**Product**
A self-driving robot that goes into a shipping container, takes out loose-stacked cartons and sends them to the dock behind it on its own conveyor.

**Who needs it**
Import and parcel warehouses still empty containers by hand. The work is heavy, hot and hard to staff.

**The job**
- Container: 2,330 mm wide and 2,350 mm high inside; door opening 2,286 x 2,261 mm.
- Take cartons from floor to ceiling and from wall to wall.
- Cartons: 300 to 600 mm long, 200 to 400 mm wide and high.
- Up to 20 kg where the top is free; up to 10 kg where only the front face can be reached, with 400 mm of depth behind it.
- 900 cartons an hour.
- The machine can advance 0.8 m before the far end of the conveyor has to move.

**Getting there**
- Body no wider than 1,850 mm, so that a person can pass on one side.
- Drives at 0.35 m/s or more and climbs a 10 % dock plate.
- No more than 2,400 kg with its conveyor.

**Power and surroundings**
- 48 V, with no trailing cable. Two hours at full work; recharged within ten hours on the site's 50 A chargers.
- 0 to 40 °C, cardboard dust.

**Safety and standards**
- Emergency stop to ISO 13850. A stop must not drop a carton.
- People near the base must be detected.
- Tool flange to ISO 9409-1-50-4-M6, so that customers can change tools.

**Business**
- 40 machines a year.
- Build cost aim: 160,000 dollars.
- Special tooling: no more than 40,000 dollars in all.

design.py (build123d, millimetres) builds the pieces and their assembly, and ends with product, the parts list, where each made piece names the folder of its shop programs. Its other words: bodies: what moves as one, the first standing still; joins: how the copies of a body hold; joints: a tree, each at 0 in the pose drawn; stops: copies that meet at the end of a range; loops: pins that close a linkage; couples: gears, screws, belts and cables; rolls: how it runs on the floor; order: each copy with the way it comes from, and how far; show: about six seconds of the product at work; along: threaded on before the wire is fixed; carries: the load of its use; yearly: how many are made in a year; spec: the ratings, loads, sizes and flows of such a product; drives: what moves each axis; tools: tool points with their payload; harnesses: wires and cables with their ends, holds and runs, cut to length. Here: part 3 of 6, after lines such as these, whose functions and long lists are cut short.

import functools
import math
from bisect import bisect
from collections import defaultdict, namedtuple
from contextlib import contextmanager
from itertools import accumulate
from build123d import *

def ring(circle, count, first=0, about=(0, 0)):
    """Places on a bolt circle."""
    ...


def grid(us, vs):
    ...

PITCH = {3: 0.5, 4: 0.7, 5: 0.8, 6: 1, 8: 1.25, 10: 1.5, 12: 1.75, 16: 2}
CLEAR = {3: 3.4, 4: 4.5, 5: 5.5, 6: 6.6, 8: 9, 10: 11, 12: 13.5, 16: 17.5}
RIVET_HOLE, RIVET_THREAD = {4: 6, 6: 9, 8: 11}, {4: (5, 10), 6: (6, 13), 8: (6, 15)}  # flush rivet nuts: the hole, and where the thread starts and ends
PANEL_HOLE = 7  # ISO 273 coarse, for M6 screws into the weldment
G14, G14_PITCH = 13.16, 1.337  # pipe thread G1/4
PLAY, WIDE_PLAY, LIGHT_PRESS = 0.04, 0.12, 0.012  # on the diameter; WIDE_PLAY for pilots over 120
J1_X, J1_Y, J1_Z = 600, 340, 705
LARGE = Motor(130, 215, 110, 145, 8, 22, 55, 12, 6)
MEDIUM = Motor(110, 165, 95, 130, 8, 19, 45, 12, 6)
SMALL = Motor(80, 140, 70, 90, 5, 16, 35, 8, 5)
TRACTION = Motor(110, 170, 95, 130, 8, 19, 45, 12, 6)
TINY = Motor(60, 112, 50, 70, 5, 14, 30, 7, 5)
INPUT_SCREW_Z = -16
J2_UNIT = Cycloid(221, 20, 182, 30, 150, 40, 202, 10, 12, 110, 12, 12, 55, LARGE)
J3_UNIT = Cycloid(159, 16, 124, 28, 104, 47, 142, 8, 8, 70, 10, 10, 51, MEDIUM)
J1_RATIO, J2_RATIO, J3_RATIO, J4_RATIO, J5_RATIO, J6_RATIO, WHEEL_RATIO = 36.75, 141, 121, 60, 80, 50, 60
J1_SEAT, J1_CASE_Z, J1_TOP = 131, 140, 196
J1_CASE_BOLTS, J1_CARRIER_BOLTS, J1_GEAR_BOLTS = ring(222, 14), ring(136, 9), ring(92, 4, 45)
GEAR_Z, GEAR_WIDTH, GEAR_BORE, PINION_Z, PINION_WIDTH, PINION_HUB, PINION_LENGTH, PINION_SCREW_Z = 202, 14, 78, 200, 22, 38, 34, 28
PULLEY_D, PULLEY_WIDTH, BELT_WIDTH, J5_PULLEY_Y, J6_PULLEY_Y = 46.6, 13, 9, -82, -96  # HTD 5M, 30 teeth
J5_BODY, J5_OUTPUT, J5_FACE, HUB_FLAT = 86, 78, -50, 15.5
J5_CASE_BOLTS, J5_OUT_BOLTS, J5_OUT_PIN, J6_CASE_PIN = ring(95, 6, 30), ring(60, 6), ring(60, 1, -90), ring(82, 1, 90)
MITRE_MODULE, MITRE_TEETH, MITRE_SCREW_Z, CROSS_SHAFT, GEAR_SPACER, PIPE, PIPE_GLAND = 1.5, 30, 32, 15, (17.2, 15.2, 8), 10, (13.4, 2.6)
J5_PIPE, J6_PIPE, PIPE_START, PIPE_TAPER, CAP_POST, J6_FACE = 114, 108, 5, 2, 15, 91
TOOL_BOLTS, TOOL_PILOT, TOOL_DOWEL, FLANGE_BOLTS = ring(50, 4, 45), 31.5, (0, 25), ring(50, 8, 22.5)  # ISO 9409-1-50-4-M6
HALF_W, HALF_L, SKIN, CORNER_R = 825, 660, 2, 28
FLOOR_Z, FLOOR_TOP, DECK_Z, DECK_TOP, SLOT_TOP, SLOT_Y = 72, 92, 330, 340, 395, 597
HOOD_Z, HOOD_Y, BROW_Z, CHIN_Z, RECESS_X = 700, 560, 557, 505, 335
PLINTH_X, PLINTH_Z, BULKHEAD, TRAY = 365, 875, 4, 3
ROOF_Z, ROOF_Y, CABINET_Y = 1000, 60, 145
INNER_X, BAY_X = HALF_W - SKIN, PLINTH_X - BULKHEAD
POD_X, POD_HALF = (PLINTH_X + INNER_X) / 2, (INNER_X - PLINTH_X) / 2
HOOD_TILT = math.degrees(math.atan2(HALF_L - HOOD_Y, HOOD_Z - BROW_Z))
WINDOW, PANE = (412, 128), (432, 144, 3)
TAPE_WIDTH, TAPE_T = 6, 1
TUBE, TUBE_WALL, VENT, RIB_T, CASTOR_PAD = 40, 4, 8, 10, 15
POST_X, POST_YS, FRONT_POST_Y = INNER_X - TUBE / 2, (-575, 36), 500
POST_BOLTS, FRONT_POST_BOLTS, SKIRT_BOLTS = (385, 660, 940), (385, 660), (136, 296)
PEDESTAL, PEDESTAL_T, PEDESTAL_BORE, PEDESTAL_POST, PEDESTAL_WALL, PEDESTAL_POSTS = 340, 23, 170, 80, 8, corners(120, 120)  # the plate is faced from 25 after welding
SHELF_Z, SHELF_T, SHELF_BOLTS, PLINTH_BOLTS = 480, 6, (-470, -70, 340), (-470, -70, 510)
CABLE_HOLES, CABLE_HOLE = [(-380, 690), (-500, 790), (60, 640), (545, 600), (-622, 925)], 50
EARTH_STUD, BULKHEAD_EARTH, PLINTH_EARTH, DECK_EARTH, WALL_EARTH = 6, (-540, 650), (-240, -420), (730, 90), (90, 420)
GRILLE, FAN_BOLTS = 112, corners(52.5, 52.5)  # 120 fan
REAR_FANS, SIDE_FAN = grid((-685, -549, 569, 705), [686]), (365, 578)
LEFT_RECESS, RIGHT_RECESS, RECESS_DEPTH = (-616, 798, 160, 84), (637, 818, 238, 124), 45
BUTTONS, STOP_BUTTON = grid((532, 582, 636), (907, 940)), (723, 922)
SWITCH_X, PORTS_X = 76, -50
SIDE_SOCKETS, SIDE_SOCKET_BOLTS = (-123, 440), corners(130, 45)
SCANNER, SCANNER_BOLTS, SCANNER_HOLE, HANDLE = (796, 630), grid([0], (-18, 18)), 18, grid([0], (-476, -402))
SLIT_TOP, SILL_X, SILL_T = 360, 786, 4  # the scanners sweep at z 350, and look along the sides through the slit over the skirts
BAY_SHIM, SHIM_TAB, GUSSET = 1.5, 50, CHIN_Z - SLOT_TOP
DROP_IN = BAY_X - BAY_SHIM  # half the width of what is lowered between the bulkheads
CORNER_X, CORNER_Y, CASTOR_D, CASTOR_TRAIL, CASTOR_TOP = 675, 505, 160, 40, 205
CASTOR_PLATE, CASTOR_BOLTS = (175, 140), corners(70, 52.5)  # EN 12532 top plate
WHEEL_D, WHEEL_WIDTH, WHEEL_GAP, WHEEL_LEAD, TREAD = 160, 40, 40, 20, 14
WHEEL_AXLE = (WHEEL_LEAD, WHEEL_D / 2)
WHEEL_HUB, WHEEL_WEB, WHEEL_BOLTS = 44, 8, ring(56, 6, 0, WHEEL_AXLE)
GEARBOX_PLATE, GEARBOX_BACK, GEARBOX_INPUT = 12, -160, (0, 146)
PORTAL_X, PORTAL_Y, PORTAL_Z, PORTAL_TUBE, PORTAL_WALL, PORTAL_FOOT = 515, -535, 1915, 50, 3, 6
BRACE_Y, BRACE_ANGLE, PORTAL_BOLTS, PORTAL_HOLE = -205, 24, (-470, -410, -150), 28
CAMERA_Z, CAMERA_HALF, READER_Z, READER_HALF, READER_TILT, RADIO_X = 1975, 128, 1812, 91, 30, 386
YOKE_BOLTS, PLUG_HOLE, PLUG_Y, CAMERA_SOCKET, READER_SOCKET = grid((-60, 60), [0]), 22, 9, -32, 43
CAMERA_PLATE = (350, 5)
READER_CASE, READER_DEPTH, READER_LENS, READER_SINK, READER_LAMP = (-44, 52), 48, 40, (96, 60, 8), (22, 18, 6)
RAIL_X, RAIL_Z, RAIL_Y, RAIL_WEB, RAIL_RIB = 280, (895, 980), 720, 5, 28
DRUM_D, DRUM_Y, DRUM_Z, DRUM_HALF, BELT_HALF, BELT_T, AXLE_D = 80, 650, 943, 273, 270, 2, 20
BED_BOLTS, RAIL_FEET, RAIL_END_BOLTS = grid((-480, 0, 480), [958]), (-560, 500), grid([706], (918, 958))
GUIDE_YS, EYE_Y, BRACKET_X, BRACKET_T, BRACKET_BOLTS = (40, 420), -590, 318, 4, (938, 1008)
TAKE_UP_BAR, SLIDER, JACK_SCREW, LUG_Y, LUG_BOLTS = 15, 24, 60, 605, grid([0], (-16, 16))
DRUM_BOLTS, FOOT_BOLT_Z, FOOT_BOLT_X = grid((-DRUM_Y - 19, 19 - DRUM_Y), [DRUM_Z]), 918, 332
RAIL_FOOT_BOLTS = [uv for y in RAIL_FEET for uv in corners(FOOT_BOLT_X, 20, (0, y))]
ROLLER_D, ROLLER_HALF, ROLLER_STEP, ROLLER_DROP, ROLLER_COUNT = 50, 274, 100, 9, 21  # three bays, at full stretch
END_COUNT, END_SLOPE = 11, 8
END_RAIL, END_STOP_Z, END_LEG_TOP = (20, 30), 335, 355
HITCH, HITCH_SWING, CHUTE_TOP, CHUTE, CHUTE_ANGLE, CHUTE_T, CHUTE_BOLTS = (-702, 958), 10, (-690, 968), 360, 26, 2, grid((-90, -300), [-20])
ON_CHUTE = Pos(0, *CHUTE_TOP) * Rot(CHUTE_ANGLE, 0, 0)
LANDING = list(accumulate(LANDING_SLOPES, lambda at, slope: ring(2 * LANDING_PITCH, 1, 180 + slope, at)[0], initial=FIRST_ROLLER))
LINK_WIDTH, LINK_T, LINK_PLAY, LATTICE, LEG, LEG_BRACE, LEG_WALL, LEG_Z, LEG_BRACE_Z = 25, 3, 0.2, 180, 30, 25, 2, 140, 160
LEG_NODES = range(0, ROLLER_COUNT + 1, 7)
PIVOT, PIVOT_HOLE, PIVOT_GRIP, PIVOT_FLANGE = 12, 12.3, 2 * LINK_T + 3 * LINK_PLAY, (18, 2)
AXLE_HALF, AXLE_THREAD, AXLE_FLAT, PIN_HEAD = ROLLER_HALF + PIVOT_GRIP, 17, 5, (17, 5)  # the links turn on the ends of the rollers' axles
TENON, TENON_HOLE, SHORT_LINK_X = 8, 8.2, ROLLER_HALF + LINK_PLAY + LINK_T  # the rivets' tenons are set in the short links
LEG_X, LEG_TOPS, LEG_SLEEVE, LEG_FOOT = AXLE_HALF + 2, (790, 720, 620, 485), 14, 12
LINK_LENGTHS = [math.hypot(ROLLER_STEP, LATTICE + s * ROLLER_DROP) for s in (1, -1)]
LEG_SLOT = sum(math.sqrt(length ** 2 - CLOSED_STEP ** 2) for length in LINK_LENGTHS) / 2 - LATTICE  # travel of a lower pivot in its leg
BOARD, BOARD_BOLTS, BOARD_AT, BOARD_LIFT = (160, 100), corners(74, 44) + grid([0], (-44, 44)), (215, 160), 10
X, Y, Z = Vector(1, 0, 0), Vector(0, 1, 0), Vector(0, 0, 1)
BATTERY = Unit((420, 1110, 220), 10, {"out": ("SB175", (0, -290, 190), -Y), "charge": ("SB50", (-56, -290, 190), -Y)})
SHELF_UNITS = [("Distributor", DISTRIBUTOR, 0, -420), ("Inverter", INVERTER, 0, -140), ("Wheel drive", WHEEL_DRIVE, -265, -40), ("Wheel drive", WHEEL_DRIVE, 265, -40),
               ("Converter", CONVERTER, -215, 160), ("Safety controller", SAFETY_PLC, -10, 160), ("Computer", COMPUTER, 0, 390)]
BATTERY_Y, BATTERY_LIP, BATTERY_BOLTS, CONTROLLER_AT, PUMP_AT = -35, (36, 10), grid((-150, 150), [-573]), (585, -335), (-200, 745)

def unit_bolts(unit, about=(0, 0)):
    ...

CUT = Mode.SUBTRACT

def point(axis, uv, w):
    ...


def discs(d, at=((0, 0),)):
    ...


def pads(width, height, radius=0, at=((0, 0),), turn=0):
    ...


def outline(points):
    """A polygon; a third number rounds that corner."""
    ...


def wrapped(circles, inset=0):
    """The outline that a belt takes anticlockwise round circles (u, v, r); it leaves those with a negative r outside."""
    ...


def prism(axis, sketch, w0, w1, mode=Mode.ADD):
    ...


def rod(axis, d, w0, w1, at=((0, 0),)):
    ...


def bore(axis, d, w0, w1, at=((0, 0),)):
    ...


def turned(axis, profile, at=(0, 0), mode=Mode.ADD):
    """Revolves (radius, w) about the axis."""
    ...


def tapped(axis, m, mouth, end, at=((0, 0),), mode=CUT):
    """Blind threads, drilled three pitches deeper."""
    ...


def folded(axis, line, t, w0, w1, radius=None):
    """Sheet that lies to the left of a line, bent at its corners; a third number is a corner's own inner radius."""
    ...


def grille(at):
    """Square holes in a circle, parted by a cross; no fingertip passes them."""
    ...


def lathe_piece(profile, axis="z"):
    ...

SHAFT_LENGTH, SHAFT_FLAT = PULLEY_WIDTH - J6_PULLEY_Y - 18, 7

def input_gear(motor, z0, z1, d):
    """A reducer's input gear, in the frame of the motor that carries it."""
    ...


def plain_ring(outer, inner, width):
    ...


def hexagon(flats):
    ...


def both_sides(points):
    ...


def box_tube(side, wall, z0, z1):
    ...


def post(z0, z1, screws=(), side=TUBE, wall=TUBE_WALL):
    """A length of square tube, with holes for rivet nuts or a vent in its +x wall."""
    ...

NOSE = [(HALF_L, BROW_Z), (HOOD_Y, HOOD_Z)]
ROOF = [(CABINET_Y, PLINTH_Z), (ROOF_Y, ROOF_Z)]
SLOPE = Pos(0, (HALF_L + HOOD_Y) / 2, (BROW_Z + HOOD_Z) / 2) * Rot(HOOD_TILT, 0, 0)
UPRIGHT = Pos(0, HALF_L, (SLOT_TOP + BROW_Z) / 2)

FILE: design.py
def make_front_wall():
    half = [(RECESS_X + SKIN, FLOOR_TOP), (RECESS_X + SKIN, DECK_TOP), (SILL_X, DECK_TOP), (SILL_X, SLIT_TOP), (INNER_X, SLIT_TOP), (INNER_X, SLOT_TOP), (BAY_X, SLOT_TOP), (BAY_X, CHIN_Z)]
    with BuildPart() as part:
        prism("y", outline(half + [(-x, z) for x, z in half[::-1]]), -SKIN, 0)
    return part.part


def scanner_holes(x, y):
    bore("z", SCANNER_HOLE, SLOT_TOP, SLOT_TOP + SKIN, [(x, y)])
    bore("z", CLEAR[5], SLOT_TOP, SLOT_TOP + SKIN, [(x + u, y + v) for u, v in SCANNER_BOLTS])


def make_rear_wall():
    with BuildPart() as part:
        folded("x", [(-HALF_L, ROOF_Z), (-HALF_L, SLOT_TOP), (-SLOT_Y, SLOT_TOP), (-SLOT_Y, DECK_TOP)], SKIN, -INNER_X, INNER_X)
        through = (-HALF_L, SKIN - HALF_L)
        prism("y", pads(2 * BAY_X, 2 * (ROOF_Z - PLINTH_Z), at=[(0, ROOF_Z)]), *through, CUT)
        for x, z, width, height in (LEFT_RECESS, RIGHT_RECESS):
            prism("y", pads(width, height, 3, [(x, z)]), *through, CUT)
        bore("y", CLEAR[4], *through, [(x + u, z + v) for x, z in REAR_FANS for u, v in FAN_BOLTS])
        bore("y", 16.2, *through, BUTTONS)
        bore("y", 22.3, *through, [STOP_BUTTON])
        prism("y", pads(2 * (INNER_X - SILL_X), 2 * (SLIT_TOP - DECK_TOP), at=both_sides([(INNER_X, DECK_TOP)])), -SLOT_Y, SKIN - SLOT_Y, CUT)
        scanner_holes(SCANNER[0], -SCANNER[1])
        prism("y", grille(REAR_FANS), *through, CUT)
    return part.part


def recess_tray(width, height):
    """A four-sided tray whose rim lies on y = 0."""
    u, v = width / 2 + SKIN, height / 2 + SKIN
    folded("z", [(u, 0), (u, RECESS_DEPTH), (-u, RECESS_DEPTH), (-u, 0)], SKIN, 2 * SKIN - v, v - 2 * SKIN)
    folded("x", [(0, -v), (RECESS_DEPTH, -v), (RECESS_DEPTH, v), (0, v)], SKIN, 2 * SKIN - u, u - 2 * SKIN)


def fitting_holes(x, width):
    prism("y", pads(width - 34, 32, 3, [(x, 0)]), RECESS_DEPTH - SKIN, RECESS_DEPTH, CUT)
    bore("y", RIVET_HOLE[4], RECESS_DEPTH - SKIN, RECESS_DEPTH, grid((x + 7 - width / 2, x + width / 2 - 7), [0]))


def make_charge_recess():
    with BuildPart() as part:
        recess_tray(*LEFT_RECESS[2:])
        fitting_holes(0, 100)
    return part.part


def make_switch_recess():
    with BuildPart() as part:
        recess_tray(*RIGHT_RECESS[2:])
        fitting_holes(PORTS_X, 116)
        fitting_holes(SWITCH_X, 76)
    return part.part


def make_roof():
    with BuildPart() as part:
        folded("x", [(CABINET_Y, HOOD_Z - SKIN), *ROOF, (SKIN - HALF_L, ROOF_Z)], SKIN, -POD_HALF, POD_HALF)
        bore("z", CLEAR[4], ROOF_Z - SKIN, ROOF_Z, HANDLE)
    return part.part


def pierced_roof(side):
    with BuildPart() as part:
        add(make_roof())
        x = side * (PORTAL_X - POD_X)
        bore("z", RIVET_HOLE[8] + 5, ROOF_Z - SKIN, ROOF_Z, grid([x], PORTAL_BOLTS))
        bore("z", PORTAL_HOLE, ROOF_Z - SKIN, ROOF_Z, [(x, PORTAL_Y)])
    return part.part


def make_left_roof():
    return pierced_roof(-1)


def make_right_roof():
    return pierced_roof(1)


def make_pod_hood():
    with BuildPart() as part:
        folded("x", [(SLOT_Y - SKIN, SLOT_TOP), (HALF_L, SLOT_TOP), *NOSE, (CABINET_Y, HOOD_Z)], SKIN, -POD_HALF, POD_HALF)
        prism("z", pads(PEDESTAL + 2 * (J1_X - POD_X) + 4, PEDESTAL + 4, 16, [(0, J1_Y)]), HOOD_Z - SKIN, HOOD_Z, CUT)
        for place in (UPRIGHT, SLOPE):
            extrude(place * (Plane.XZ * pads(*WINDOW, 5)), 2 * SKIN, both=True, mode=CUT)
        scanner_holes(POD_X - SCANNER[0], SCANNER[1])  # both hoods are one piece; the right one has no scanner
    return part.part


def make_window():
    with BuildPart() as part:
        prism("y", pads(*PANE[:2], 6), -SKIN - TAPE_T - PANE[2], -SKIN - TAPE_T)
    return part.part


def make_window_tape():
    """Four strips along the pane's edges; they give as acrylic and steel grow apart."""
    with BuildPart() as part:
        prism("y", pads(*PANE[:2], 6), -SKIN - TAPE_T, -SKIN)
        prism("y", pads(PANE[0] - 2 * TAPE_WIDTH, PANE[1] - 2 * TAPE_WIDTH), -SKIN - TAPE_T, -SKIN, CUT)
    return part.part


def make_nose():
    with BuildPart() as part:
        folded("x", [(SLOT_Y - SKIN, CHIN_Z), (HALF_L, CHIN_Z), *NOSE, (HOOD_Y, PLINTH_Z)], SKIN, -BAY_X, BAY_X)
    return part.part


def make_chin_gusset():
    """Bevels an upper corner of the front recess."""
    half = GUSSET / math.sqrt(2)
    with BuildPart() as part:
        folded("x", [(SLOT_Y - HALF_L, 0), (0, 0), (0, half)], SKIN, 2 * SKIN - half, half - 2 * SKIN)
        prism("y", outline([(-half, 0), (half, 0), (0, half)]), SLOT_Y - HALF_L, 0, Mode.INTERSECT)
    return part.part


SIDE_WALL_BOLTS = grid(POST_YS, POST_BOLTS) + grid([FRONT_POST_Y], FRONT_POST_BOLTS)


def make_right_wall():
    with BuildPart() as part:
        prism("x", outline([(-SLOT_Y, SLIT_TOP), (SLOT_Y, SLIT_TOP), (SLOT_Y, SLOT_TOP), (HALF_L, SLOT_TOP, 4), *NOSE, (CABINET_Y, HOOD_Z), *ROOF, (-HALF_L, ROOF_Z),
                            (-HALF_L, SLOT_TOP, 4), (-SLOT_Y, SLOT_TOP)]), 0, SKIN)
        bore("x", CLEAR[4], 0, SKIN, [(SIDE_FAN[0] + u, SIDE_FAN[1] + v) for u, v in FAN_BOLTS])
        bore("x", PANEL_HOLE, 0, SKIN, SIDE_WALL_BOLTS)
        bore("x", EARTH_STUD, 0, SKIN, [WALL_EARTH])
        prism("x", grille([SIDE_FAN]), 0, SKIN, CUT)
    return part.part


def side_socket_faces(gap=0):
    y, z = SIDE_SOCKETS
    return [discs(34 + gap, [(y + 99, z + 12)]), discs(20 + gap, [(y + 40, z + 12)]), pads(27 + gap, 44 + gap, 3, [(y - 40, z)]), pads(54 + gap, 76 + gap, 3, [(y - 92, z - 3)])]


def make_left_wall():
    with BuildPart() as part:
        add(make_right_wall())
        for face in side_socket_faces(1):
            prism("x", face, 0, SKIN, CUT)
        bore("x", CLEAR[4], 0, SKIN, [(SIDE_SOCKETS[0] + u, SIDE_SOCKETS[1] + v) for u, v in SIDE_SOCKET_BOLTS])
    return part.part


def tray(half, y0, y1, screws, drop=28, t=TRAY, hole=RIVET_HOLE[6]):
    """Sheet with its top on z = 0 and two flanges turned down, which take M6 screws."""
    folded("y", [(half, -drop - 14), (half, 0), (-half, 0), (-half, -drop - 14)], t, y0, y1)
    bore("x", hole, -half, half, grid(screws, [-drop]))


def make_shelf():
    with BuildPart() as part:
        tray(DROP_IN, -510, 500, SHELF_BOLTS, t=SHELF_T, hole=6)
        for _, unit, x, y in SHELF_UNITS:
            bore("z", unit.screw, -SHELF_T, 0, unit_bolts(unit, (x, y)))
        bore("z", 4.2, -SHELF_T, 0, [(BOARD_AT[0] + u, BOARD_AT[1] + v) for u, v in BOARD_BOLTS])
    return part.part


def make_plinth_top():
    with BuildPart() as part:
        tray(DROP_IN, SKIN + 0.5 - HALF_L, HOOD_Y - SKIN - 0.5, PLINTH_BOLTS)
        bore("z", RIVET_HOLE[6], -TRAY, 0, RAIL_FOOT_BOLTS)
        bore("z", EARTH_STUD, -TRAY, 0, [PLINTH_EARTH])
    return part.part


POD_SEATS = [Pos(0, 580, 472), Pos(0, 580, 530) * Rot(HOOD_TILT, 0, 0) * Pos(0, 0, 58)]
POD_CAMERA_BOLTS = grid((-55, 55), [0])


def make_pod_bracket():
    tip = (POD_SEATS[1] * Pos(0, 0, 36)).position
    with BuildPart() as part:
        folded("x", [(540, DECK_TOP), (580, DECK_TOP), (580, 530), (tip.Y, tip.Z)], 4, -140, 140)
        for place in POD_SEATS:
            extrude(place * (Plane.XZ * discs(CLEAR[6], POD_CAMERA_BOLTS)), 5, both=True, mode=CUT)
    return part.part


# ======== Corner wheels
def make_drive_wheel():
    """One of a pair; it is dished over the gearbox's bearing."""
    rim, inner, outer, web = WHEEL_D / 2 - TREAD, WHEEL_GAP / 2, WHEEL_GAP / 2 + WHEEL_WIDTH, WHEEL_HUB + WHEEL_WEB
    with BuildPart() as part:
        turned("x", [(15, WHEEL_HUB), (rim - 10, WHEEL_HUB), (rim - 8, inner), (rim, inner), (rim, outer), (rim - 8, outer), (rim - 10, web), (15, web)])
        bore("x", CLEAR[8], WHEEL_HUB, web, [(y - WHEEL_AXLE[0], z - WHEEL_AXLE[1]) for y, z in WHEEL_BOLTS])
    return part.part


def make_drive_tyre():
    r, inner, outer = WHEEL_D / 2, WHEEL_GAP / 2, WHEEL_GAP / 2 + WHEEL_WIDTH
    return lathe_piece([(r - TREAD, inner), (r, inner, 5), (r, outer, 5), (r - TREAD, outer)], "x")


def make_wheel_gearbox():
    """Planetary and bevel stages lie behind the wheels, and the last spur stage between them."""
    blade, plate = WHEEL_GAP / 2 - 1, CASTOR_TOP - GEARBOX_PLATE
    with BuildPart() as part:
        prism("z", pads(*CASTOR_PLATE, 12), plate, CASTOR_TOP)
        prism("x", wrapped([(*WHEEL_AXLE, 60), (60, plate, 8), (-90, GEARBOX_INPUT[1], 54)]), -blade, blade)
        prism("y", pads(TRACTION.side, TRACTION.side, 12, [GEARBOX_INPUT]), GEARBOX_BACK, -66)
        rod("x", 104, 6 - WHEEL_HUB, WHEEL_HUB - 6, [WHEEL_AXLE])
        bore("x", 76.1, -WHEEL_HUB, WHEEL_HUB, [WHEEL_AXLE])
        bore("x", 110.1, -14, 14, [WHEEL_AXLE])
        bore("y", TRACTION.pilot, GEARBOX_BACK, GEARBOX_BACK + 4, [GEARBOX_INPUT])
        bore("y", 34, GEARBOX_BACK, WHEEL_LEAD - 24, [GEARBOX_INPUT])
        bore("y", 8, GEARBOX_BACK, GEARBOX_BACK + 18, ring(TRACTION.circle, 4, 45, GEARBOX_INPUT))
        bore("z", CLEAR[12], plate, CASTOR_TOP, CASTOR_BOLTS)
    return part.part


def make_wheel_shaft():
    with BuildPart() as part:
        rod("x", 76, -WHEEL_HUB, WHEEL_HUB, [WHEEL_AXLE])
        rod("x", 110, -13.95, 13.95, [WHEEL_AXLE])
        rod("x", 30 - PLAY, -WHEEL_HUB - 6, WHEEL_HUB + 6, [WHEEL_AXLE])
        for side in (-1, 1):
            bore("x", 8, side * WHEEL_HUB, side * (WHEEL_HUB - 16), WHEEL_BOLTS)
    return part.part


def make_wheel_pinion():
    return input_gear(TRACTION, GEARBOX_BACK - WHEEL_LEAD + 25, -8, 32)


def make_castor_plate():
    with BuildPart() as part:
        prism("z", pads(*CASTOR_PLATE, 12), CASTOR_TOP - 8, CASTOR_TOP)
        turned("z", [(0, 178), (36, 178), (36, 186), (30, 186), (30, CASTOR_TOP - 8), (0, CASTOR_TOP - 8)])
        bore("z", CLEAR[12], 0, CASTOR_TOP, CASTOR_BOLTS)
    return part.part


def make_castor_fork():
    axle = (-CASTOR_TRAIL, CASTOR_D / 2)
    with BuildPart() as part:
        turned("z", [(0, 168), (56, 168), (56, CASTOR_TOP - 8.05), (30.05, CASTOR_TOP - 8.05), (30.05, 186.05), (36.05, 186.05), (36.05, 177.95), (0, 177.95)])
        prism("x", wrapped([(*axle, 28), (40, 166, 6), (-46, 166, 6)]), -9.9, 9.9)
        bore("x", 25.06, -10, 10, [axle])
    return part.part


def make_castor_wheel():
    r = CASTOR_D / 2
    half = [(12.5, 10), (r, 10, 5), (r, 42, 5), (r - 18, 42), (r - 22, 34), (24, 34), (20, 42), (0, 42)]
    return lathe_piece(half + [(p[0], -p[1], *p[2:]) for p in half[::-1]], "x")


# ======== Portal
def mitred_tube(length, start, end):
    """Portal tube along z; each end is cut at its angle, rising toward +x."""
    reach, (a, b) = PORTAL_TUBE, (math.tan(math.radians(angle)) for angle in (start, end))
    box_tube(PORTAL_TUBE, PORTAL_WALL, -100, length + 100)
    prism("y", outline([(-reach, -a * reach), (reach, a * reach), (reach, length + b * reach), (-reach, length - b * reach)]), -reach, reach, Mode.INTERSECT)


BAR_Z = PORTAL_Z - PORTAL_TUBE / 2
PORTAL_POST = BAR_Z - ROOF_Z - PORTAL_FOOT
BRACE = (BRACE_Y - PORTAL_Y - PORTAL_TUBE / 2) / math.sin(math.radians(BRACE_ANGLE))

def make_portal_post():
    with BuildPart() as part:
        mitred_tube(PORTAL_POST, 0, 45)
    return part.part


def make_portal_bar():
    """+x is its top, and +y faces the rear."""
    with BuildPart() as part:
        mitred_tube(2 * PORTAL_X, -45, 45)
        bore("x", RIVET_HOLE[6], -PORTAL_TUBE, PORTAL_TUBE, [(0, PORTAL_X + u) for u, _ in YOKE_BOLTS])
        for up in (-1, 1):
            bore("x", PLUG_HOLE, 0, up * PORTAL_TUBE, [(-up * PLUG_Y, PORTAL_X)])
        bore("y", 25, 0, PORTAL_TUBE, [(0, PORTAL_X + RADIO_X)])
        bore("y", RIVET_HOLE[4], 0, PORTAL_TUBE, [(0, PORTAL_X + RADIO_X + u) for u in (-46, 46)])
    return part.part


def make_portal_brace():
    with BuildPart() as part:
        mitred_tube(BRACE, BRACE_ANGLE, BRACE_ANGLE - 90)
    return part.part


def make_portal_foot():
    with BuildPart() as part:
        prism("z", pads(62, 440, 6, [(0, -350)]), 0, PORTAL_FOOT)
        bore("z", CLEAR[8], 0, PORTAL_FOOT, grid([0], (*PORTAL_BOLTS, BRACE_Y)))
        bore("z", PORTAL_HOLE, 0, PORTAL_FOOT, [(0, PORTAL_Y)])
    return part.part


YOKE_SIDE_BOLTS = grid((-13, 13), [0])


def yoke(half, rise):
    with BuildPart() as part:
        folded("y", [(-half - 4, rise + 14), (-half - 4, 0), (half + 4, 0), (half + 4, rise + 14)], 4, -25, 25)
        bore("z", CLEAR[6], 0, 4, YOKE_BOLTS)
        bore("z", PLUG_HOLE, 0, 4, [(0, PLUG_Y)])
        bore("x", CLEAR[5], -half - 4, half + 4, [(y, rise) for y, _ in YOKE_SIDE_BOLTS])
    return part.part


def make_camera_plate():
    length, t = CAMERA_PLATE
    with BuildPart() as part:
        prism("z", pads(length, PORTAL_TUBE, 4), 0, t)
        bore("z", CLEAR[6], 0, t, YOKE_BOLTS)
        bore("z", PLUG_HOLE, 0, t, [(0, PLUG_Y)])
    return part.part


def make_camera_yoke():
    return yoke(CAMERA_HALF, CAMERA_Z - PORTAL_Z - CAMERA_PLATE[1] - 12)


def make_reader_yoke():
    return yoke(READER_HALF, PORTAL_Z - PORTAL_TUBE - READER_Z)


def make_portal_camera():
    with BuildPart() as part:
        prism("x", outline([(-52, -22, 6), (60, -22, 6), (72, 14, 8), (40, 50, 10), (-40, 50, 10), (-52, 20, 8)]), -CAMERA_HALF, CAMERA_HALF)
        rod("y", 12, -40, -54, grid((-55, 55), [24]))
        prism("z", pads(*SOCKET_SIZES["RJ45"], 2, [(0, PLUG_Y)]), 0, CAMERA_SOCKET)
        bore("y", 26, 75, 62, grid((-90, 0, 90), [-2]))
        for side in (-1, 1):
            bore("x", 5, side * CAMERA_HALF, side * (CAMERA_HALF - 10), YOKE_SIDE_BOLTS)
    return part.part


READER_LEAN = Pos(0, 0, -10) * Rot(-READER_TILT, 0, 0)


def make_code_reader():
    (low, high), half = READER_CASE, READER_DEPTH / 2
    with BuildPart() as case:
        prism("x", outline([(-half, low), (half, low, 5), (half, high, 5), (-half, high, 5)]), -READER_HALF, READER_HALF)
        bore("y", READER_LENS, half, half - 4)
    with BuildPart() as part:
        add(READER_LEAN * case.part)
        for side in (-1, 1):
            bore("x", 5, side * READER_HALF, side * (READER_HALF - 10), YOKE_SIDE_BOLTS)
    return part.part


def make_reader_heat_sink():
    """The ribbed panel on the reader's back, which also carries its socket."""
    (width, height, t), back = READER_SINK, -READER_DEPTH / 2
    with BuildPart() as ribs:
        prism("y", pads(width, height, 3, [(0, 10)]), back, back - t)
        prism("y", pads(4, height - 12, at=both_sides(grid((17, 27, 37), [10]))), back - t / 2, back - t, CUT)
        extrude(READER_LEAN.inverse() * pads(*SOCKET_SIZES["RJ45"], 2, [(0, -PLUG_Y)]), READER_SOCKET)
        bore("y", 2 * width, back, READER_DEPTH)
    with BuildPart() as part:
        add(READER_LEAN * ribs.part)
    return part.part


def make_reader_lamp():
    """The opal light bar that stands out as a lip along the reader's lower edge."""
    (depth, height, proud), back = READER_LAMP, -READER_DEPTH / 2
    with BuildPart() as bar:
        prism("x", pads(depth, height, 4, [(back - proud + depth / 2, READER_CASE[0] - height / 2)]), -READER_HALF - proud, READER_HALF + proud)
    with BuildPart() as part:
        add(READER_LEAN * bar.part)
    return part.part


def make_radio():
    with BuildPart() as part:
        prism("y", pads(112, 46, 6), 0, -6)
        prism("y", pads(76, 62, 12), 0, -38)
        bore("y", CLEAR[4], 0, -6, grid((-46, 46), [0]))
    return part.part


# ======== Belt
RAIL_SECTION = [(0, RAIL_Z[0]), (RAIL_RIB, RAIL_Z[0]), (RAIL_RIB, RAIL_Z[0] + 5), (RAIL_WEB, RAIL_Z[0] + 5), (RAIL_WEB, RAIL_Z[1] - 5), (RAIL_RIB, RAIL_Z[1] - 5), (RAIL_RIB, RAIL_Z[1]), (0, RAIL_Z[1])]
TAKE_UP = (30, CLEAR[8], CLEAR[8] / 2, [(DRUM_Y, DRUM_Z)])


def rail(side, brackets):
    with BuildPart() as part:
        prism("y", outline([(side * x, z) for x, z in RAIL_SECTION]), -RAIL_Y, RAIL_Y)
        web = (0, side * RAIL_WEB)
        prism("x", pads(*TAKE_UP), *web, CUT)
        bore("x", 22, *web, [(-DRUM_Y, DRUM_Z)])
        bore("x", CLEAR[6], *web, [*BED_BOLTS, *RAIL_END_BOLTS, *grid(RAIL_FEET, [FOOT_BOLT_Z])])
        bore("x", PIVOT_HOLE, *web, [HITCH])
        bore("x", CLEAR[5], *web, DRUM_BOLTS)
        bore("x", 5, *web, grid(brackets, BRACKET_BOLTS[:1]) + [(LUG_Y, DRUM_Z + z) for _, z in LUG_BOLTS])
    return part.part


def make_tension_slider():
    """The idler's screw clamps it to the rail once the jack screw has pushed the belt tight."""
    with BuildPart() as part:
        prism("y", pads(TAKE_UP_BAR, TAKE_UP_BAR), -SLIDER / 2, SLIDER / 2)
        bore("x", CLEAR[8], -TAKE_UP_BAR, TAKE_UP_BAR)
    return part.part


def make_jack_screw():
    with BuildPart() as part:
        prism("z", hexagon(10), 0, 4)
        rod("z", 6, 0, -JACK_SCREW)
    return part.part


def make_tension_lug():
    with BuildPart() as part:
        prism("z", pads(TAKE_UP_BAR, TAKE_UP_BAR), -24, 24)
        bore("x", CLEAR[5], -TAKE_UP_BAR, TAKE_UP_BAR, LUG_BOLTS)
        bore("y", 6, -TAKE_UP_BAR, TAKE_UP_BAR)
    return part.part


def make_left_rail():
    return rail(-1, [EYE_Y])


def make_right_rail():
    return rail(1, [EYE_Y, *GUIDE_YS])


def make_belt_bed():
    with BuildPart() as part:
        tray(RAIL_X, -575, 575, [y for y, _ in BED_BOLTS], DRUM_Z + DRUM_D / 2 - BED_BOLTS[0][1])
    return part.part


def make_rail_foot():
    with BuildPart() as part:
        folded("y", [(RAIL_X - 4, FOOT_BOLT_Z + 14), (RAIL_X - 4, PLINTH_Z), (FOOT_BOLT_X + 16, PLINTH_Z)], 4, -35, 35)
        bore("x", RIVET_HOLE[6], RAIL_X - 4, RAIL_X, [(0, FOOT_BOLT_Z)])
        bore("z", CLEAR[6], PLINTH_Z, PLINTH_Z + 4, grid([FOOT_BOLT_X], (-20, 20)))
    return part.part


def make_rail_bracket():
    web, (low, high) = RAIL_X + RAIL_WEB, BRACKET_BOLTS
    with BuildPart() as part:
        folded("y", [(BRACKET_X, high + 12), (BRACKET_X, RAIL_Z[1] - 6), (web, RAIL_Z[1] - 6), (web, low - 24)], BRACKET_T, -22, 22)
        bore("x", CLEAR[5], web, web + BRACKET_T, [(0, low)])
        bore("x", CLEAR[5], BRACKET_X, BRACKET_X + BRACKET_T, [(0, high)])
    return part.part


def make_side_guide():
    with BuildPart() as part:
        prism("x", outline([(-60, 995), (590, 995), (535, 1042, 8), (-25, 1042), (-30, 1070, 4), (-60, 1070, 4)]), -6, 0)
        bore("x", 5, -6, 0, grid(GUIDE_YS, BRACKET_BOLTS[1:]))
    return part.part


def make_nose_guard():
    with BuildPart() as part:
        folded("z", [(RAIL_X, 696), (RAIL_X, 735), (-RAIL_X, 735), (-RAIL_X, 696)], 6, 902, 1002, 9)
        prism("y", pads(510, 14, 7, grid([0], (930, 964))), 729, 735, CUT)
        bore("x", 6, -RAIL_X, RAIL_X, RAIL_END_BOLTS)
    return part.part


def make_idler_shell():
    with BuildPart() as part:
        rod("z", DRUM_D, 3 - DRUM_HALF, DRUM_HALF - 3)
        bore("z", DRUM_D - 6, -DRUM_HALF, DRUM_HALF)
    return part.part


IDLER_HUB = [(20, -20), (36, -20), (36.9, -19), (36.9, -3), (DRUM_D / 2, -3), (DRUM_D / 2, -0.5), (DRUM_D / 2 - 0.5, 0), (24, 0), (23.49, -0.5), (23.49, -14), (20, -14)]  # bearing 6204
AXLE_END = [(12, DRUM_HALF - 14), ((AXLE_D + LIGHT_PRESS) / 2, DRUM_HALF - 14), ((AXLE_D + LIGHT_PRESS) / 2, RAIL_X - 1), (AXLE_D / 2 - 1, RAIL_X), (0, RAIL_X)]
IDLER_AXLE = AXLE_END + [(r, -z) for r, z in AXLE_END[::-1]]


def make_idler_hub():
    return lathe_piece(IDLER_HUB)


def make_idler_axle():
    with BuildPart() as part:
        turned("z", IDLER_AXLE)
        for side in (-1, 1):
            tapped("z", 8, side * RAIL_X, side * (RAIL_X - 18))
    return part.part


def make_drum_stator():
    half = [(30, 120), (10, 120), (10, DRUM_HALF + 0.1), (27, DRUM_HALF + 0.1), (27, RAIL_X), (0, RAIL_X)]
    with BuildPart() as part:
        turned("x", half + [(r, -x) for r, x in half[::-1]])
        for side in (-1, 1):
            bore("x", 5, side * RAIL_X, side * DRUM_HALF, [(y + DRUM_Y, 0) for y, _ in DRUM_BOLTS])
    return part.part


def roller_shell(d, half, axle):
    end = [(d / 2, half), (axle / 2 + 0.04, half), (axle / 2 + 0.04, half - 16), (d / 2 - 2, half - 16)]
    return lathe_piece(end + [(r, -x) for r, x in end[::-1]], "x")


def make_photo_eye():
    with BuildPart() as part:
        prism("x", pads(44, 30, 4), 0, -18)
        bore("x", 5, 0, -10)
    return part.part


# ======== Roller conveyor
def make_chute():
    """Its upper edge lies within 4 of the belt, so that no finger is drawn in."""
    with BuildPart() as part:
        tray(ROLLER_HALF, 20 - CHUTE, -45, [y for y, _ in CHUTE_BOLTS], -CHUTE_BOLTS[0][1], CHUTE_T)
        prism("z", pads(2 * ROLLER_HALF - 26, CHUTE, 3, [(0, -CHUTE / 2)]), -CHUTE_T, 0)
    return part.part


def make_chute_cheek():
    """Carries chute and landing, and tows the lattice."""
    stations = HITCH, LANDING[0], LANDING[7], LANDING[-1]
    top = [(y + u, z + v, r) for (y, z), (u, v, r) in zip(stations, ((16, 26, 10), (0, 40, 400), (0, 25, 800), (-20, 22, 15)))]
    under = [(y + u, z + v, r) for (y, z), (u, v, r) in zip(stations, ((16, -34, 10), (10, -30, 400), (0, -40, 800), (-20, -26, 15)))]
    with BuildPart() as part:
        prism("x", outline(top + under[::-1]), -LINK_T / 2, LINK_T / 2)
        bore("x", PIVOT_HOLE, -LINK_T, LINK_T, LANDING[-1:])
        bore("x", CLEAR[8], -LINK_T, LINK_T, [HITCH, *LANDING[:-1]])
        bore("x", CLEAR[6], -LINK_T, LINK_T, [tuple((ON_CHUTE * Pos(0, *uv)).position)[1:] for uv in CHUTE_BOLTS])
    return part.part


def scissor_link(length, rivet_hole):
    with BuildPart() as part:
        prism("x", pads(length + LINK_WIDTH, LINK_WIDTH, LINK_WIDTH / 2), -LINK_T / 2, LINK_T / 2)
        bore("x", PIVOT_HOLE, -LINK_T, LINK_T, [(-length / 2, 0)])
        bore("x", rivet_hole, -LINK_T, LINK_T, grid((0, length / 2), [0]))
    return part.part


def make_long_link():
    return scissor_link(LINK_LENGTHS[0], PIVOT_HOLE)


def make_keyed_link():
    """A long link of the left side; its D-shaped upper eye keeps the axle from spinning."""
    with BuildPart() as part:
        add(make_long_link())
        prism("x", pads(PIVOT, 2, at=[(LINK_LENGTHS[0] / 2, AXLE_FLAT + LINK_PLAY / 2 + 1)]), -LINK_T / 2, LINK_T / 2)
    return part.part


def make_short_link():
    return scissor_link(LINK_LENGTHS[1], TENON_HOLE)


def make_link_spacer():
    """Stands in for the missing link on the lattice's last axle."""
    return plain_ring(20, PIVOT_HOLE, LINK_T)


SLIDE_GRIP, HITCH_GRIP = LEG_X + LEG + 2 * LINK_PLAY - SHORT_LINK_X, RAIL_X + RAIL_WEB + 1 - ROLLER_HALF - LINK_T


def pivot(length, head, hole=0):
    """A screw clamps its end to one piece, and the others turn on it."""
    (d, t), r = head, PIVOT / 2
    return [(hole / 2, -t), (d / 2, -t), (d / 2, 0), (r, 0), (r, length - 0.3), (r - 0.3, length), (hole / 2, length)]


SLIDE_PIN, HITCH_BUSH = pivot(SLIDE_GRIP, (20, PIN_HEAD[1])), pivot(HITCH_GRIP, PIVOT_FLANGE, CLEAR[8])


def make_slide_pin():
    with BuildPart() as part:
        turned("z", SLIDE_PIN)
        prism("z", hexagon(PIN_HEAD[0]), -PIN_HEAD[1], SLIDE_GRIP, Mode.INTERSECT)
        tapped("z", 8, SLIDE_GRIP, SLIDE_GRIP - 15)
    return part.part


def make_hitch_bush():
    return lathe_piece(HITCH_BUSH)


def roller_axle(half):
    with BuildPart() as part:
        rod("x", PIVOT, -half, half)
        for side in (-1, 1):
            tapped("x", 8, side * half, side * (half - AXLE_THREAD))
    return part.part


def make_lattice_roller_axle():
    with BuildPart() as part:
        add(roller_axle(AXLE_HALF))
        prism("x", pads(PIVOT, 2, at=[(0, AXLE_FLAT + 1)]), -AXLE_HALF, -SHORT_LINK_X, CUT)
    return part.part


def make_flange_screw():
    with BuildPart() as part:  # ISO 7380-2
        turned("z", [(0, -12), (4, -12), (4, 0), (8.9, 0), (8.9, 1.6), (6.6, 1.6), (3.4, 4.4), (0, 4.4)])
        prism("z", hexagon(5), 1.6, 4.4, CUT)
    return part.part


def node(k, low=False):
    return LANDING[-1][0] - k * ROLLER_STEP, LANDING[-1][1] - k * ROLLER_DROP - LATTICE * low


def leg_slot(k):
    """The lower pivot slides in it; its ends stop the lattice, stretched and closed."""
    return pads(LEG_SLOT + PIVOT_HOLE, PIVOT_HOLE, PIVOT_HOLE / 2, [(0, node(k, True)[1] - LEG_Z - LEG_SLOT / 2)], 90)


def leg(k):
    with BuildPart() as part:
        box_tube(LEG, LEG_WALL, 0, LEG_TOPS[LEG_NODES.index(k)] - LEG_Z)
        bore("x", LEG_SLEEVE + 0.2, -LEG, LEG, [(0, node(k)[1] - LEG_Z)])
        prism("x", leg_slot(k), -LEG, LEG, CUT)
    return part.part


def make_leg_sleeve():
    """It is screwed against an axle's end, and keeps the screw from crushing the leg."""
    return plain_ring(LEG_SLEEVE, CLEAR[8], LEG_X + LEG - AXLE_HALF)


def make_leg_plug():
    with BuildPart() as part:
        prism("z", pads(LEG, LEG, 3), 0, 3)
        prism("z", pads(LEG - 2 * LEG_WALL + PLAY, LEG - 2 * LEG_WALL + PLAY, 1.5), -11, 0)
    return part.part


def make_first_leg():
    return leg(LEG_NODES[0])


def make_second_leg():
    return leg(LEG_NODES[1])


def make_third_leg():
    return leg(LEG_NODES[2])


def make_fourth_leg():
    return leg(LEG_NODES[3])


END_SPAN = (END_COUNT + 1) * ROLLER_STEP
*END_ROLLERS, (END_Y, _) = (ring(2 * k * ROLLER_STEP, 1, 180 + END_SLOPE, node(ROLLER_COUNT))[0] for k in range(1, END_COUNT + 2))


def make_end_leg():
    with BuildPart() as part:
        box_tube(LEG, LEG_WALL, 0, END_LEG_TOP - LEG_Z)
    return part.part


def make_end_rail():
    """Carries the end section's rollers; it is mitred to stand between the last two pairs of legs."""
    (width, height), slope = END_RAIL, math.radians(END_SLOPE)
    half, skew = (END_SPAN - LEG / math.cos(slope)) / 2, height / 2 * math.tan(slope)
    with BuildPart() as part:
        prism("x", outline([(-half - skew, -height / 2), (half - skew, -height / 2), (half + skew, height / 2), (skew - half, height / 2)]), -width / 2, width / 2)
        bore("x", CLEAR[8], -width, width, [(k * ROLLER_STEP - END_SPAN / 2, 0) for k in range(1, END_COUNT + 1)])
    return part.part


def make_leg_brace():
    return post(-LEG_X, LEG_X, side=LEG_BRACE, wall=LEG_WALL)


def make_leg_foot():
    with BuildPart() as part:
        prism("z", pads(40, 40, 5), -LEG_FOOT, 0)
        bore("z", 10, -LEG_FOOT, 0)
    return part.part


def make_leg_castor_stem():
    return lathe_piece([(0, 113), (14, 113), (14, 117), (10, 117), (10, 122), (16, 122), (16, LEG_Z - LEG_FOOT), (5, LEG_Z - LEG_FOOT), (5, LEG_Z + 3), (0, LEG_Z + 3)])


def make_leg_castor_fork():
    with BuildPart() as part:
        turned("z", [(0, 108), (28, 108), (28, 121.95), (10.05, 121.95), (10.05, 117.05), (14.05, 117.05), (14.05, 112.95), (0, 112.95)])
        for side in (-1, 1):
            prism("x", wrapped([(-30, 50, 13), (14, 108, 4), (-16, 108, 4)]), side * 15.1, side * 18)
        rod("x", 10, -20, 20, [(-30, 50)])
    return part.part


def make_rivet():
    """Its tenon is set fast in the short link, and the long link turns on its shoulder."""
    r, head, tenon, shoulder, grip = PIVOT / 2, PIVOT_FLANGE[0] / 2, TENON / 2, LINK_T + 2 * LINK_PLAY, PIVOT_GRIP - LINK_PLAY
    return lathe_piece([(0, 3), (r, 2.4), (head, 0), (r, 0), (r, -shoulder), (tenon, -shoulder), (tenon, -grip), (r, -grip), (r, -grip - tenon), (0, -grip - tenon)])


def nut(m, flats, height):
    with BuildPart() as part:
        prism("z", hexagon(flats), 0, height)
        bore("z", m, 0, height)
    return part.part


def lock_nut(m, flats, height, overall):
    with BuildPart() as part:
        add(nut(m, flats, height))
        turned("z", [(m / 2, height), (0.47 * flats, height), (0.4 * flats, overall), (m / 2, overall)])
    return part.part


# ======== Electrical units
SOCKET_SIZES = {"SB175": (58, 29), "SB50": (40, 20), "XT60": (20, 12), "XT30": (14, 9), "RJ45": (17, 16), "D-sub 25": (54, 14), "heavy-duty 64": (110, 46)}


def unit_sockets(unit):
    for plug, mouth, out in unit.ports.values():
        face = pads(*SOCKET_SIZES[plug], 2) if plug in SOCKET_SIZES else discs(40 if "M40" in plug else 23 if "M23" in plug else 13)
        extrude(Plane(mouth, Y if out.X else X, out) * face, -13)


def make_battery():
    """It slides in behind the rear skirt until its front lip lies under the hooks; its sockets sit in a notch, and a strap through the rear lip pulls it out on its skids."""
    (width, depth, height), (lip, t) = BATTERY.size, BATTERY_LIP
    with BuildPart() as part:
        prism("z", pads(width - 20, depth + 2 * lip, 4), 0, t)
        prism("y", pads(width, height, 6, [(0, height / 2)]), -depth / 2, depth / 2)
        prism("y", pads(160, 160, 6, [(0, height)]), -depth / 2, BATTERY.ports["out"][1][1] + 12, CUT)
        prism("z", pads(240, depth + 2 * lip), 0, 4, CUT)
        prism("z", pads(110, 16, 8, [(0, BATTERY_BOLTS[0][1])]), 0, t, CUT)
        bore("z", CLEAR[BATTERY.screw], 0, t, BATTERY_BOLTS)
        unit_sockets(BATTERY)
    return part.part


def electrical_unit(unit):
    width, depth, height = unit.size
    with BuildPart() as part:
        prism("z", pads(width + 4 * unit.screw + 14, depth, 4), 0, 4)
        prism("y", pads(width, height, 6, [(0, height / 2)]), -depth / 2, depth / 2)
        bore("z", CLEAR[unit.screw], 0, 4, unit_bolts(unit))
        unit_sockets(unit)
    return part.part


def make_relay_board():
    with BuildPart() as part:
        prism("z", pads(*BOARD), 0, 1.6)
        bore("z", 3.2, 0, 1.6, BOARD_BOLTS)
    return part.part


def make_fan():
    with BuildPart() as part:
        prism("z", pads(120, 120, 7), 0, 38)
        bore("z", 114, 0, 38)
        rod("z", 48, 4, 38)
        for turn in (0, 90):
            prism("z", pads(116, 6, turn=turn), 34, 38)
        with PolarLocations(37, 7):
            with Locations(Pos(0, 0, 18) * Rot(45, 0, 0)):
                Box(34, 28, 2)
        bore("z", 4, 0, 38, FAN_BOLTS)
    return part.part


def make_pod_camera():
    with BuildPart() as part:
        prism("y", pads(270, 68, 14), 0, 56)
        chamfer(part.faces().sort_by(Axis.Y)[-1].edges(), 6)
        bore("y", 32, 56, 51, grid((-95, 0, 95), [0]))
        bore("y", 6, 0, 12, POD_CAMERA_BOLTS)
        rod("x", 13, -143, 143, [(28, 0)])
    return part.part


def make_scanner():
    with BuildPart() as part:
        prism("z", pads(54, 54, 6), 0, 30)
        turned("z", [(0, 30), (25, 30), (22, 51, 3), (0, 51)])
        rod("z", 12, 0, -SKIN)
        bore("z", 5, 0, 10, SCANNER_BOLTS)
    return part.part


def make_push_button():
    return lathe_piece([(0, 4), (6.5, 4), (6.5, 2.5), (9.5, 2.5), (10, 0), (8, 0), (8, -24), (0, -24)])


def make_stop_button():
    return lathe_piece([(0, 32), (20, 32, 8), (20, 20), (12, 20), (12, 12), (15, 12), (15, 2), (32, 2), (32, 0), (11, 0), (11, -44), (0, -44)])


def panel_fitting(width, height):
    """The flange and the rear body of what sits in a recess."""
    prism("y", pads(width, height, 8), 0, -5)
    prism("y", pads(width - 35, 31, 3), 0, 18)
    bore("y", CLEAR[4], 0, -5, grid((7 - width / 2, width / 2 - 7), [0]))


def make_charge_socket():
    with BuildPart() as part:
        panel_fitting(100, 52)
        prism("y", pads(70, 40, 10), -5, -30)
        prism("y", pads(54, 24, 4), -8, -30, CUT)
    return part.part


def make_main_switch():
    with BuildPart() as part:
        panel_fitting(76, 70)
        rod("y", 50, -5, -20)
        prism("y", pads(14, 56, 5), -20, -40)
    return part.part


def make_service_ports():
    with BuildPart() as part:
        panel_fitting(116, 50)
        rod("y", 26, -5, -22, grid((-31, 0, 31), [0]))
    return part.part


def make_side_sockets():
    with BuildPart() as part:
        prism("x", pads(276, 108, 5, [SIDE_SOCKETS]), SKIN, 30)
        for face in side_socket_faces():
            prism("x", face, SKIN, -10)
        bore("x", 4, SKIN, 14, [(SIDE_SOCKETS[0] + u, SIDE_SOCKETS[1] + v) for u, v in SIDE_SOCKET_BOLTS])
    return part.part


def make_handle():
    (_, a), (_, b) = HANDLE
    with BuildPart() as part:
        folded("x", [(b + 4, 0), (b + 4, 26), (a - 4, 26), (a - 4, 0)], 8, -5, 5, 4)
        bore("z", 4, 0, 11, HANDLE)
    return part.part


def make_cable_sleeve():
    """Lines the way through roof beam, roof and portal foot."""
    top = TUBE + SKIN + PORTAL_FOOT + 4
    return lathe_piece([(10.5, -2), (16, -2), (16, 0), (13, 0), (13, top - 3), (12, top), (10.5, top)])


def make_grommet():
    r = CABLE_HOLE / 2
    return lathe_piece([(r - 2, -1.5), (r + 1, -1.5), (r + 1, 0), (r, 0), (r, BULKHEAD), (r + 3, BULKHEAD), (r + 3, BULKHEAD + 1.5), (r - 2, BULKHEAD + 1.5)], "x")


# ======== The list of pieces
STEEL, SHEET, SHAFT, GEAR_STEEL, IRON = "mild steel S235", "steel DC01", "steel C45", "alloy steel 42CrMo4", "ductile iron"
CAST_ALU, ALU, ALU_SHEET, ALU_PROFILE, STAINLESS = "aluminium A356", "aluminium 6061-T6", "aluminium 5052-H32", "aluminium 6063-T6", "stainless steel 304"
DARK, BLACK, WHITE, SILVER, ZINC, BRIGHT = "#3b3e42 paint", "#1d1e20 paint", "#eef0f2 paint", "aluminium", "zinc steel", "steel"
MADE = {
    (STEEL, DARK): "Floor plate, Chassis rib, Castor web, Battery hook, Deck, Skirt post, Sill, Cabinet post, Pod post, Roof tube, Roof beam, Pedestal post, Castor post, Castor pad, "
                   "Pedestal plate, Bulkhead, Plinth top, Pod bracket, Portal post, Portal bar, Portal brace, Portal foot, Camera plate, Camera yoke, Reader yoke",
    (SHEET, DARK): "Side skirt, Rear skirt, Recess cheek, Front wall, Rear wall, Charge recess, Switch recess, Left roof, Right roof, Pod hood, Nose, Chin gusset, Left wall, Right wall",
    (STEEL, ZINC): "Shelf, Bay bar, Bay shim, Side bar, Belt bed, Rail foot, Idler shell, Idler hub, Long link, Keyed link, Short link, Link spacer, Slide pin, Hitch bush, Motor plate, Rail bracket, Tension slider, Tension lug",
    (STEEL, WHITE): "Chute cheek, First leg, Second leg, Third leg, Fourth leg, End leg, End rail, Leg brace, Leg foot, Leg sleeve, Valve bracket, Shoulder cap, Elbow cap, Forearm hatch",
    (IRON, BLACK): "Foot",
    (IRON, WHITE): "Turret",
    (CAST_ALU, WHITE): "Lower arm, Elbow, Forearm, Blade cover, Shoulder dome",  # the foundry treats them to T6, which has no step of its own
    (ALU, WHITE): "Wrist housing, Wrist cap, Gripper back, Suction box",
    (ALU, SILVER): "Seal bush",
    (ALU_PROFILE, SILVER): "Left rail, Right rail",
    (ALU_SHEET, SILVER): "Nose guard",
    (ALU_SHEET, BLACK): "Side guide",
    ("PA12", WHITE): "Elbow dome, Roll motor cover",  # sintered, filled and painted
    ("PA12", "white plastic"): "Hose guide, Ring guide",
    (GEAR_STEEL, BRIGHT): "Centre gear, Pinion, Cross shaft, Tool flange",
    (SHAFT, BRIGHT): "Cable tube, Idler axle, Shoulder washer, Elbow washer",
    (STAINLESS, "stainless steel"): "Pitch pipe, Roll pipe, Gear spacer, Chute",
    ("acrylic", "clear"): "Window",
    ("rubber NBR", "black rubber"): "Gripper gasket",
    ("FR4", "green plastic"): "Relay board",
}
PIECES = {name: {"folder": name.lower().replace(" ", "_"), "material": material, "finish": finish} for (material, finish), names in MADE.items() for name in names.split(", ")}


def threads(axis, d, w0, w1, at=((0, 0),), pitch=None, male=False):
    return [{"male": male, "d": d, "pitch": pitch or PITCH[d], "from": point(axis, spot, w0), "to": point(axis, spot, w1)} for spot in at]


def hub_thread(motor, z=INPUT_SCREW_Z):
    return threads("x", motor.key - 1, -motor.shaft / 2 - motor.key, -motor.shaft / 2, [(0, z)])


def buy(sold_as, finish, grams, material=None, **more):
    """grams: the pieces of one unit with their masses; more: further words by piece, its spaces written as _."""
    for name, mass in grams.items():
        PIECES[name] = {"bought": sold_as, "finish": finish, "grams": mass, **({"material": material} if material else {})}
        extra = more.get(name.replace(" ", "_"), {})
        PIECES[name].update(extra if isinstance(extra, dict) else {"threads": extra})


MOTORS = {LARGE: ("Large motor", "400 V 3 kW", 11500), MEDIUM: ("Elbow motor", "400 V 1.5 kW", 6400), SMALL: ("Roll motor", "400 V 600 W", 2900),
          TINY: ("Wrist motor", "400 V 400 W", 1600), TRACTION: ("Wheel motor", "48 V 1.5 kW", 6600)}
for name, rating, mass in MOTORS.values():
    buy(f"servo motor {rating} with 24 V brake and absolute encoder", WHITE if name == "Large motor" else BLACK,
        {f"{name} {part}": round(mass * share) for part, share in (("stator", 0.58), ("rotor", 0.22), ("brake", 0.16), ("encoder", 0.04))})
buy("hollow cycloidal reducer size 100C, 36.75:1, with main bearings and seals", WHITE, {"J1 reducer case": 8000, "J1 reducer carrier": 10300, "J1 reducer input": 1200},
    J1_reducer_carrier=threads("z", 12, J1_SEAT, J1_SEAT + 22, J1_CARRIER_BOLTS), J1_reducer_input=threads("z", 5, GEAR_Z, GEAR_Z - 14, J1_GEAR_BOLTS))
for joint, unit, size, ratio, mass in (("J2", J2_UNIT, 125, J2_RATIO, 13900), ("J3", J3_UNIT, 42, J3_RATIO, 6300)):
    buy(f"cycloidal reducer size {size}N, {ratio}:1, with main bearings and seals", WHITE,
        {f"{joint} reducer {part}": round(mass * share) for part, share in (("case", 0.4), ("carrier", 0.58), ("input", 0.02))},
        **{f"{joint}_reducer_carrier": threads("z", unit.out_screw, unit.height, unit.height - 21, ring(unit.out_circle, unit.out_count)), f"{joint}_reducer_input": hub_thread(unit.motor)})
buy("hollow hypoid reducer 60:1, offset 37, with crossed roller bearing and pinion cartridge", WHITE,
    {"J4 reducer case": 1700, "J4 reducer output": 2400, "J4 reducer cartridge": 450, "J4 reducer pinion": 200})
buy("shaft seal 50 x 80 x 8", "black rubber", {"Roll seal": 30}, "rubber NBR")
buy("hollow strain wave reducer size 25, 80:1, with crossed roller bearing", BRIGHT, {"J5 circular spline": 620, "J5 flexspline": 560, "J5 wave generator": 220},
    J5_flexspline=threads("y", 5, J5_FACE, J5_FACE - 11, J5_OUT_BOLTS))
buy("hollow strain wave reducer size 20, 50:1, with crossed roller bearing", WHITE, {"J6 circular spline": 560, "J6 flexspline": 420, "J6 wave generator": 130},
    J6_flexspline=threads("x", 5, J6_FACE, J6_FACE - 12, FLANGE_BOLTS))
buy("twin-wheel drive gearbox 60:1, 400 N m, 1000 kg, with taper roller bearings", DARK, {"Wheel gearbox": 11000, "Wheel shaft": 4200, "Wheel pinion": 800},
    Wheel_gearbox=threads("y", 8, GEARBOX_BACK, GEARBOX_BACK + 18, ring(TRACTION.circle, 4, 45, GEARBOX_INPUT)),
    Wheel_shaft=[t for s in (-1, 1) for t in threads("x", 8, s * WHEEL_HUB, s * (WHEEL_HUB - 16), WHEEL_BOLTS)], Wheel_pinion=hub_thread(TRACTION))
buy("drive wheel 160 x 40, polyurethane on cast iron, 500 kg", DARK, {"Drive wheel": 1500, "Drive tyre": 300}, Drive_tyre={"finish": "black rubber"})
buy("twin-wheel swivel castor 160, 900 kg", DARK, {"Castor plate": 1600, "Castor fork": 2600, "Castor wheel": 5200})
buy("swivel castor 100 with M10 stem", ZINC, {"Leg castor stem": 70, "Leg castor fork": 330, "Leg castor wheel": 250},
    Leg_castor_stem=threads("z", 10, LEG_Z - LEG_FOOT, LEG_Z + 3, male=True), Leg_castor_wheel={"finish": "grey plastic"})
for roller, half, ends in (("Roller", ROLLER_HALF, "tapped M8"), ("Lattice roller", AXLE_HALF, "tapped M8, with a flat at one end")):
    buy(f"conveyor roller 50 x 546 on ball bearings, axle 12 x {2 * half:.0f} {ends}", "#e4e7ea paint", {roller: 1100, f"{roller} axle": 470})
    PIECES[f"{roller} axle"]["threads"] = [t for s in (-1, 1) for t in threads("x", 8, s * half, s * (half - AXLE_THREAD))]
buy("flanged button screw M8 x 12, ISO 7380-2", ZINC, {"Flange screw": 8}, Flange_screw=threads("z", 8, 0, -12, male=True))
buy("drum motor 80 x 546, 48 V 200 W, with 12:1 gears and driver", BRIGHT, {"Drum motor stator": 4500, "Drum motor shell": 3200},
    Drum_motor_stator=[t for s in (-1, 1) for t in threads("x", 5, s * RAIL_X, s * DRUM_HALF, [(y + DRUM_Y, 0) for y, _ in DRUM_BOLTS])])
buy("endless PVC conveyor belt 540 x 2", "#4a4e57 rubber", {"Conveyor belt": 3700}, "rubber")
buy("toothed belt HTD 5M, 9 wide, 785 long", "black rubber", {"Pitch belt": 28}, "rubber")
buy("toothed belt HTD 5M, 9 wide, 990 long", "black rubber", {"Roll belt": 35}, "rubber")
buy("toothed pulley HTD 5M, 30 teeth, bore 14 keyed", SILVER, {"Motor pulley": 45}, Motor_pulley=hub_thread(TINY, PULLEY_WIDTH / 2))
buy("toothed pulley HTD 5M, 30 teeth, bore 34 with flat", SILVER, {"Pitch pulley": 30}, Pitch_pulley=threads("x", 4, 21.3, HUB_FLAT, [(0, PULLEY_WIDTH / 2)]))
buy("toothed pulley HTD 5M, 30 teeth, bore 15 with flat", SILVER, {"Roll pulley": 45}, Roll_pulley=threads("x", 4, 21.3, SHAFT_FLAT, [(0, PULLEY_WIDTH / 2)]))
buy("hardened mitre gear, module 1.5, 30 teeth", BRIGHT, {"Mitre gear": 105}, Mitre_gear=threads("x", 4, 13, SHAFT_FLAT, [(0, MITRE_SCREW_Z)]))
buy("PTFE-lined plain bush 10 x 11 x 10", "bronze", {"Pipe bush": 1.2})
buy("sealing cap screw M6 x 20, 12.9 with zinc flake, with captive bonded seal", ZINC, {"Sealing screw": 7}, Sealing_screw=threads("z", 6, -1, -20, male=True))
buy("rotary push-in elbow for 10 mm tube", BRIGHT, {"Swivel stem": 6, "Swivel elbow": 22})
buy("bellows suction cup 35, G1/4, with hexagon socket and flow limiter", "#8c8e91 rubber", {"Suction cup": 24}, Suction_cup=threads("z", G14, 0, -9, pitch=G14_PITCH, male=True))
buy("normally open 3/2 vacuum valve 24 V 4 W with filter, vacuum switch and rotary outlet", WHITE, {"Vacuum valve": 620}, Vacuum_valve=threads("y", 5, 0, -12, grid((-22, 22), [0])))
for name, d in (("Sleeve clamp", 24), ("Loom clamp", 27), ("Hose clamp", 10)):
    buy(f"hinged aluminium cable clamp {d} with rubber liner and captive M5 screw", WHITE, {name: 40, f"{name} screw": 4})
    PIECES[f"{name} screw"].update(finish=ZINC, threads=threads("z", 5, 0, -16, male=True))
buy("double-sided acrylic foam tape 6 x 1", "black rubber", {"Window tape": 6}, "foam")
buy("split grommet 36 with two holes", "black rubber", {"Forearm grommet": 12}, "rubber")
buy("open grommet for a 50 hole", "black rubber", {"Grommet": 4}, "rubber")
buy("cable sleeve grommet for a 25 hole", "black rubber", {"Cable sleeve": 12}, "rubber")
buy("shaft seal 66 x 80 x 8", "black rubber", {"Tube seal": 22}, "rubber NBR")
buy("ribbed end plug for square tube 30 x 2", "white plastic", {"Leg plug": 5}, "HDPE")  # its ribs are drawn as one plain shank
buy("diamond dowel pin 12 m6 x 40, hardened and ground", BRIGHT, {"Diamond pin": 30})
buy("blanking plug 66", "#77797c rubber", {"Mouth plug": 16}, "rubber")
buy("rivet 8 x 12 with shoulder 12 x 3.4, steel", ZINC, {"Rivet": 12}, Rivet={"set": True})
buy("lithium iron phosphate battery 48 V 400 Ah on plastic skids, with protection, thermistors, 200 A fuse and a switched charging port fused at 63 A", "#2d3f5c paint", {"Battery": 210000})
buy("power distributor 48 V 250 A with branch fuses, two safety contactors with mirror contacts, a belt contactor and a pump contactor", "grey paint", {"Distributor": 7000})
buy("fan-cooled inverter 48 V to 3 x 400 V, 8 kW, with breakers and insulation monitor", "#35598c paint", {"Inverter": 26000})
buy("servo amplifier 48 V 40 A, 80 A peak, with safe torque off", BLACK, {"Wheel drive": 1100})
buy("DC converter 48 V to 24 V, 480 W", SILVER, {"Converter": 1300})
buy("safety controller 24 V with inputs, outputs and CAN", "#e0b818 plastic", {"Safety controller": 800})
buy("fanless industrial computer 24 V 150 W with 12 PoE ports", SILVER, {"Computer": 6500})
buy("six-axis servo controller 3 x 400 V 3 kW with safety board and braking resistor", "grey paint", {"Arm controller": 42000})
buy("dry vacuum pump 48 V 550 W, 250 l/min", SILVER, {"Vacuum pump": 11000})
buy("fan 120 x 38, 24 V 5 W", "black plastic", {"Fan": 260}, Fan=threads("z", 4, 0, 38, FAN_BOLTS))
buy("stereo depth camera, PoE 12 W", "#aab6dc paint", {"Pod camera": 1300}, Pod_camera=threads("y", 6, 0, 12, POD_CAMERA_BOLTS))
buy("3D camera, PoE 24 W", "#3f7cc4 paint", {"Portal camera": 2400}, Portal_camera=[t for s in (-1, 1) for t in threads("x", 5, s * CAMERA_HALF, s * (CAMERA_HALF - 10), YOKE_SIDE_BOLTS)])
buy("code reader with lamp, PoE 12 W", "#b4bfd6 paint", {"Code reader": 850, "Reader heat sink": 130, "Reader lamp": 120},
    Reader_heat_sink={"finish": BLACK}, Reader_lamp={"finish": "white plastic"}, Code_reader=[t for s in (-1, 1) for t in threads("x", 5, s * READER_HALF, s * (READER_HALF - 10), YOKE_SIDE_BOLTS)])
buy("wireless bridge with lead, PoE 5 W", "#3c4660 plastic", {"Radio": 240})
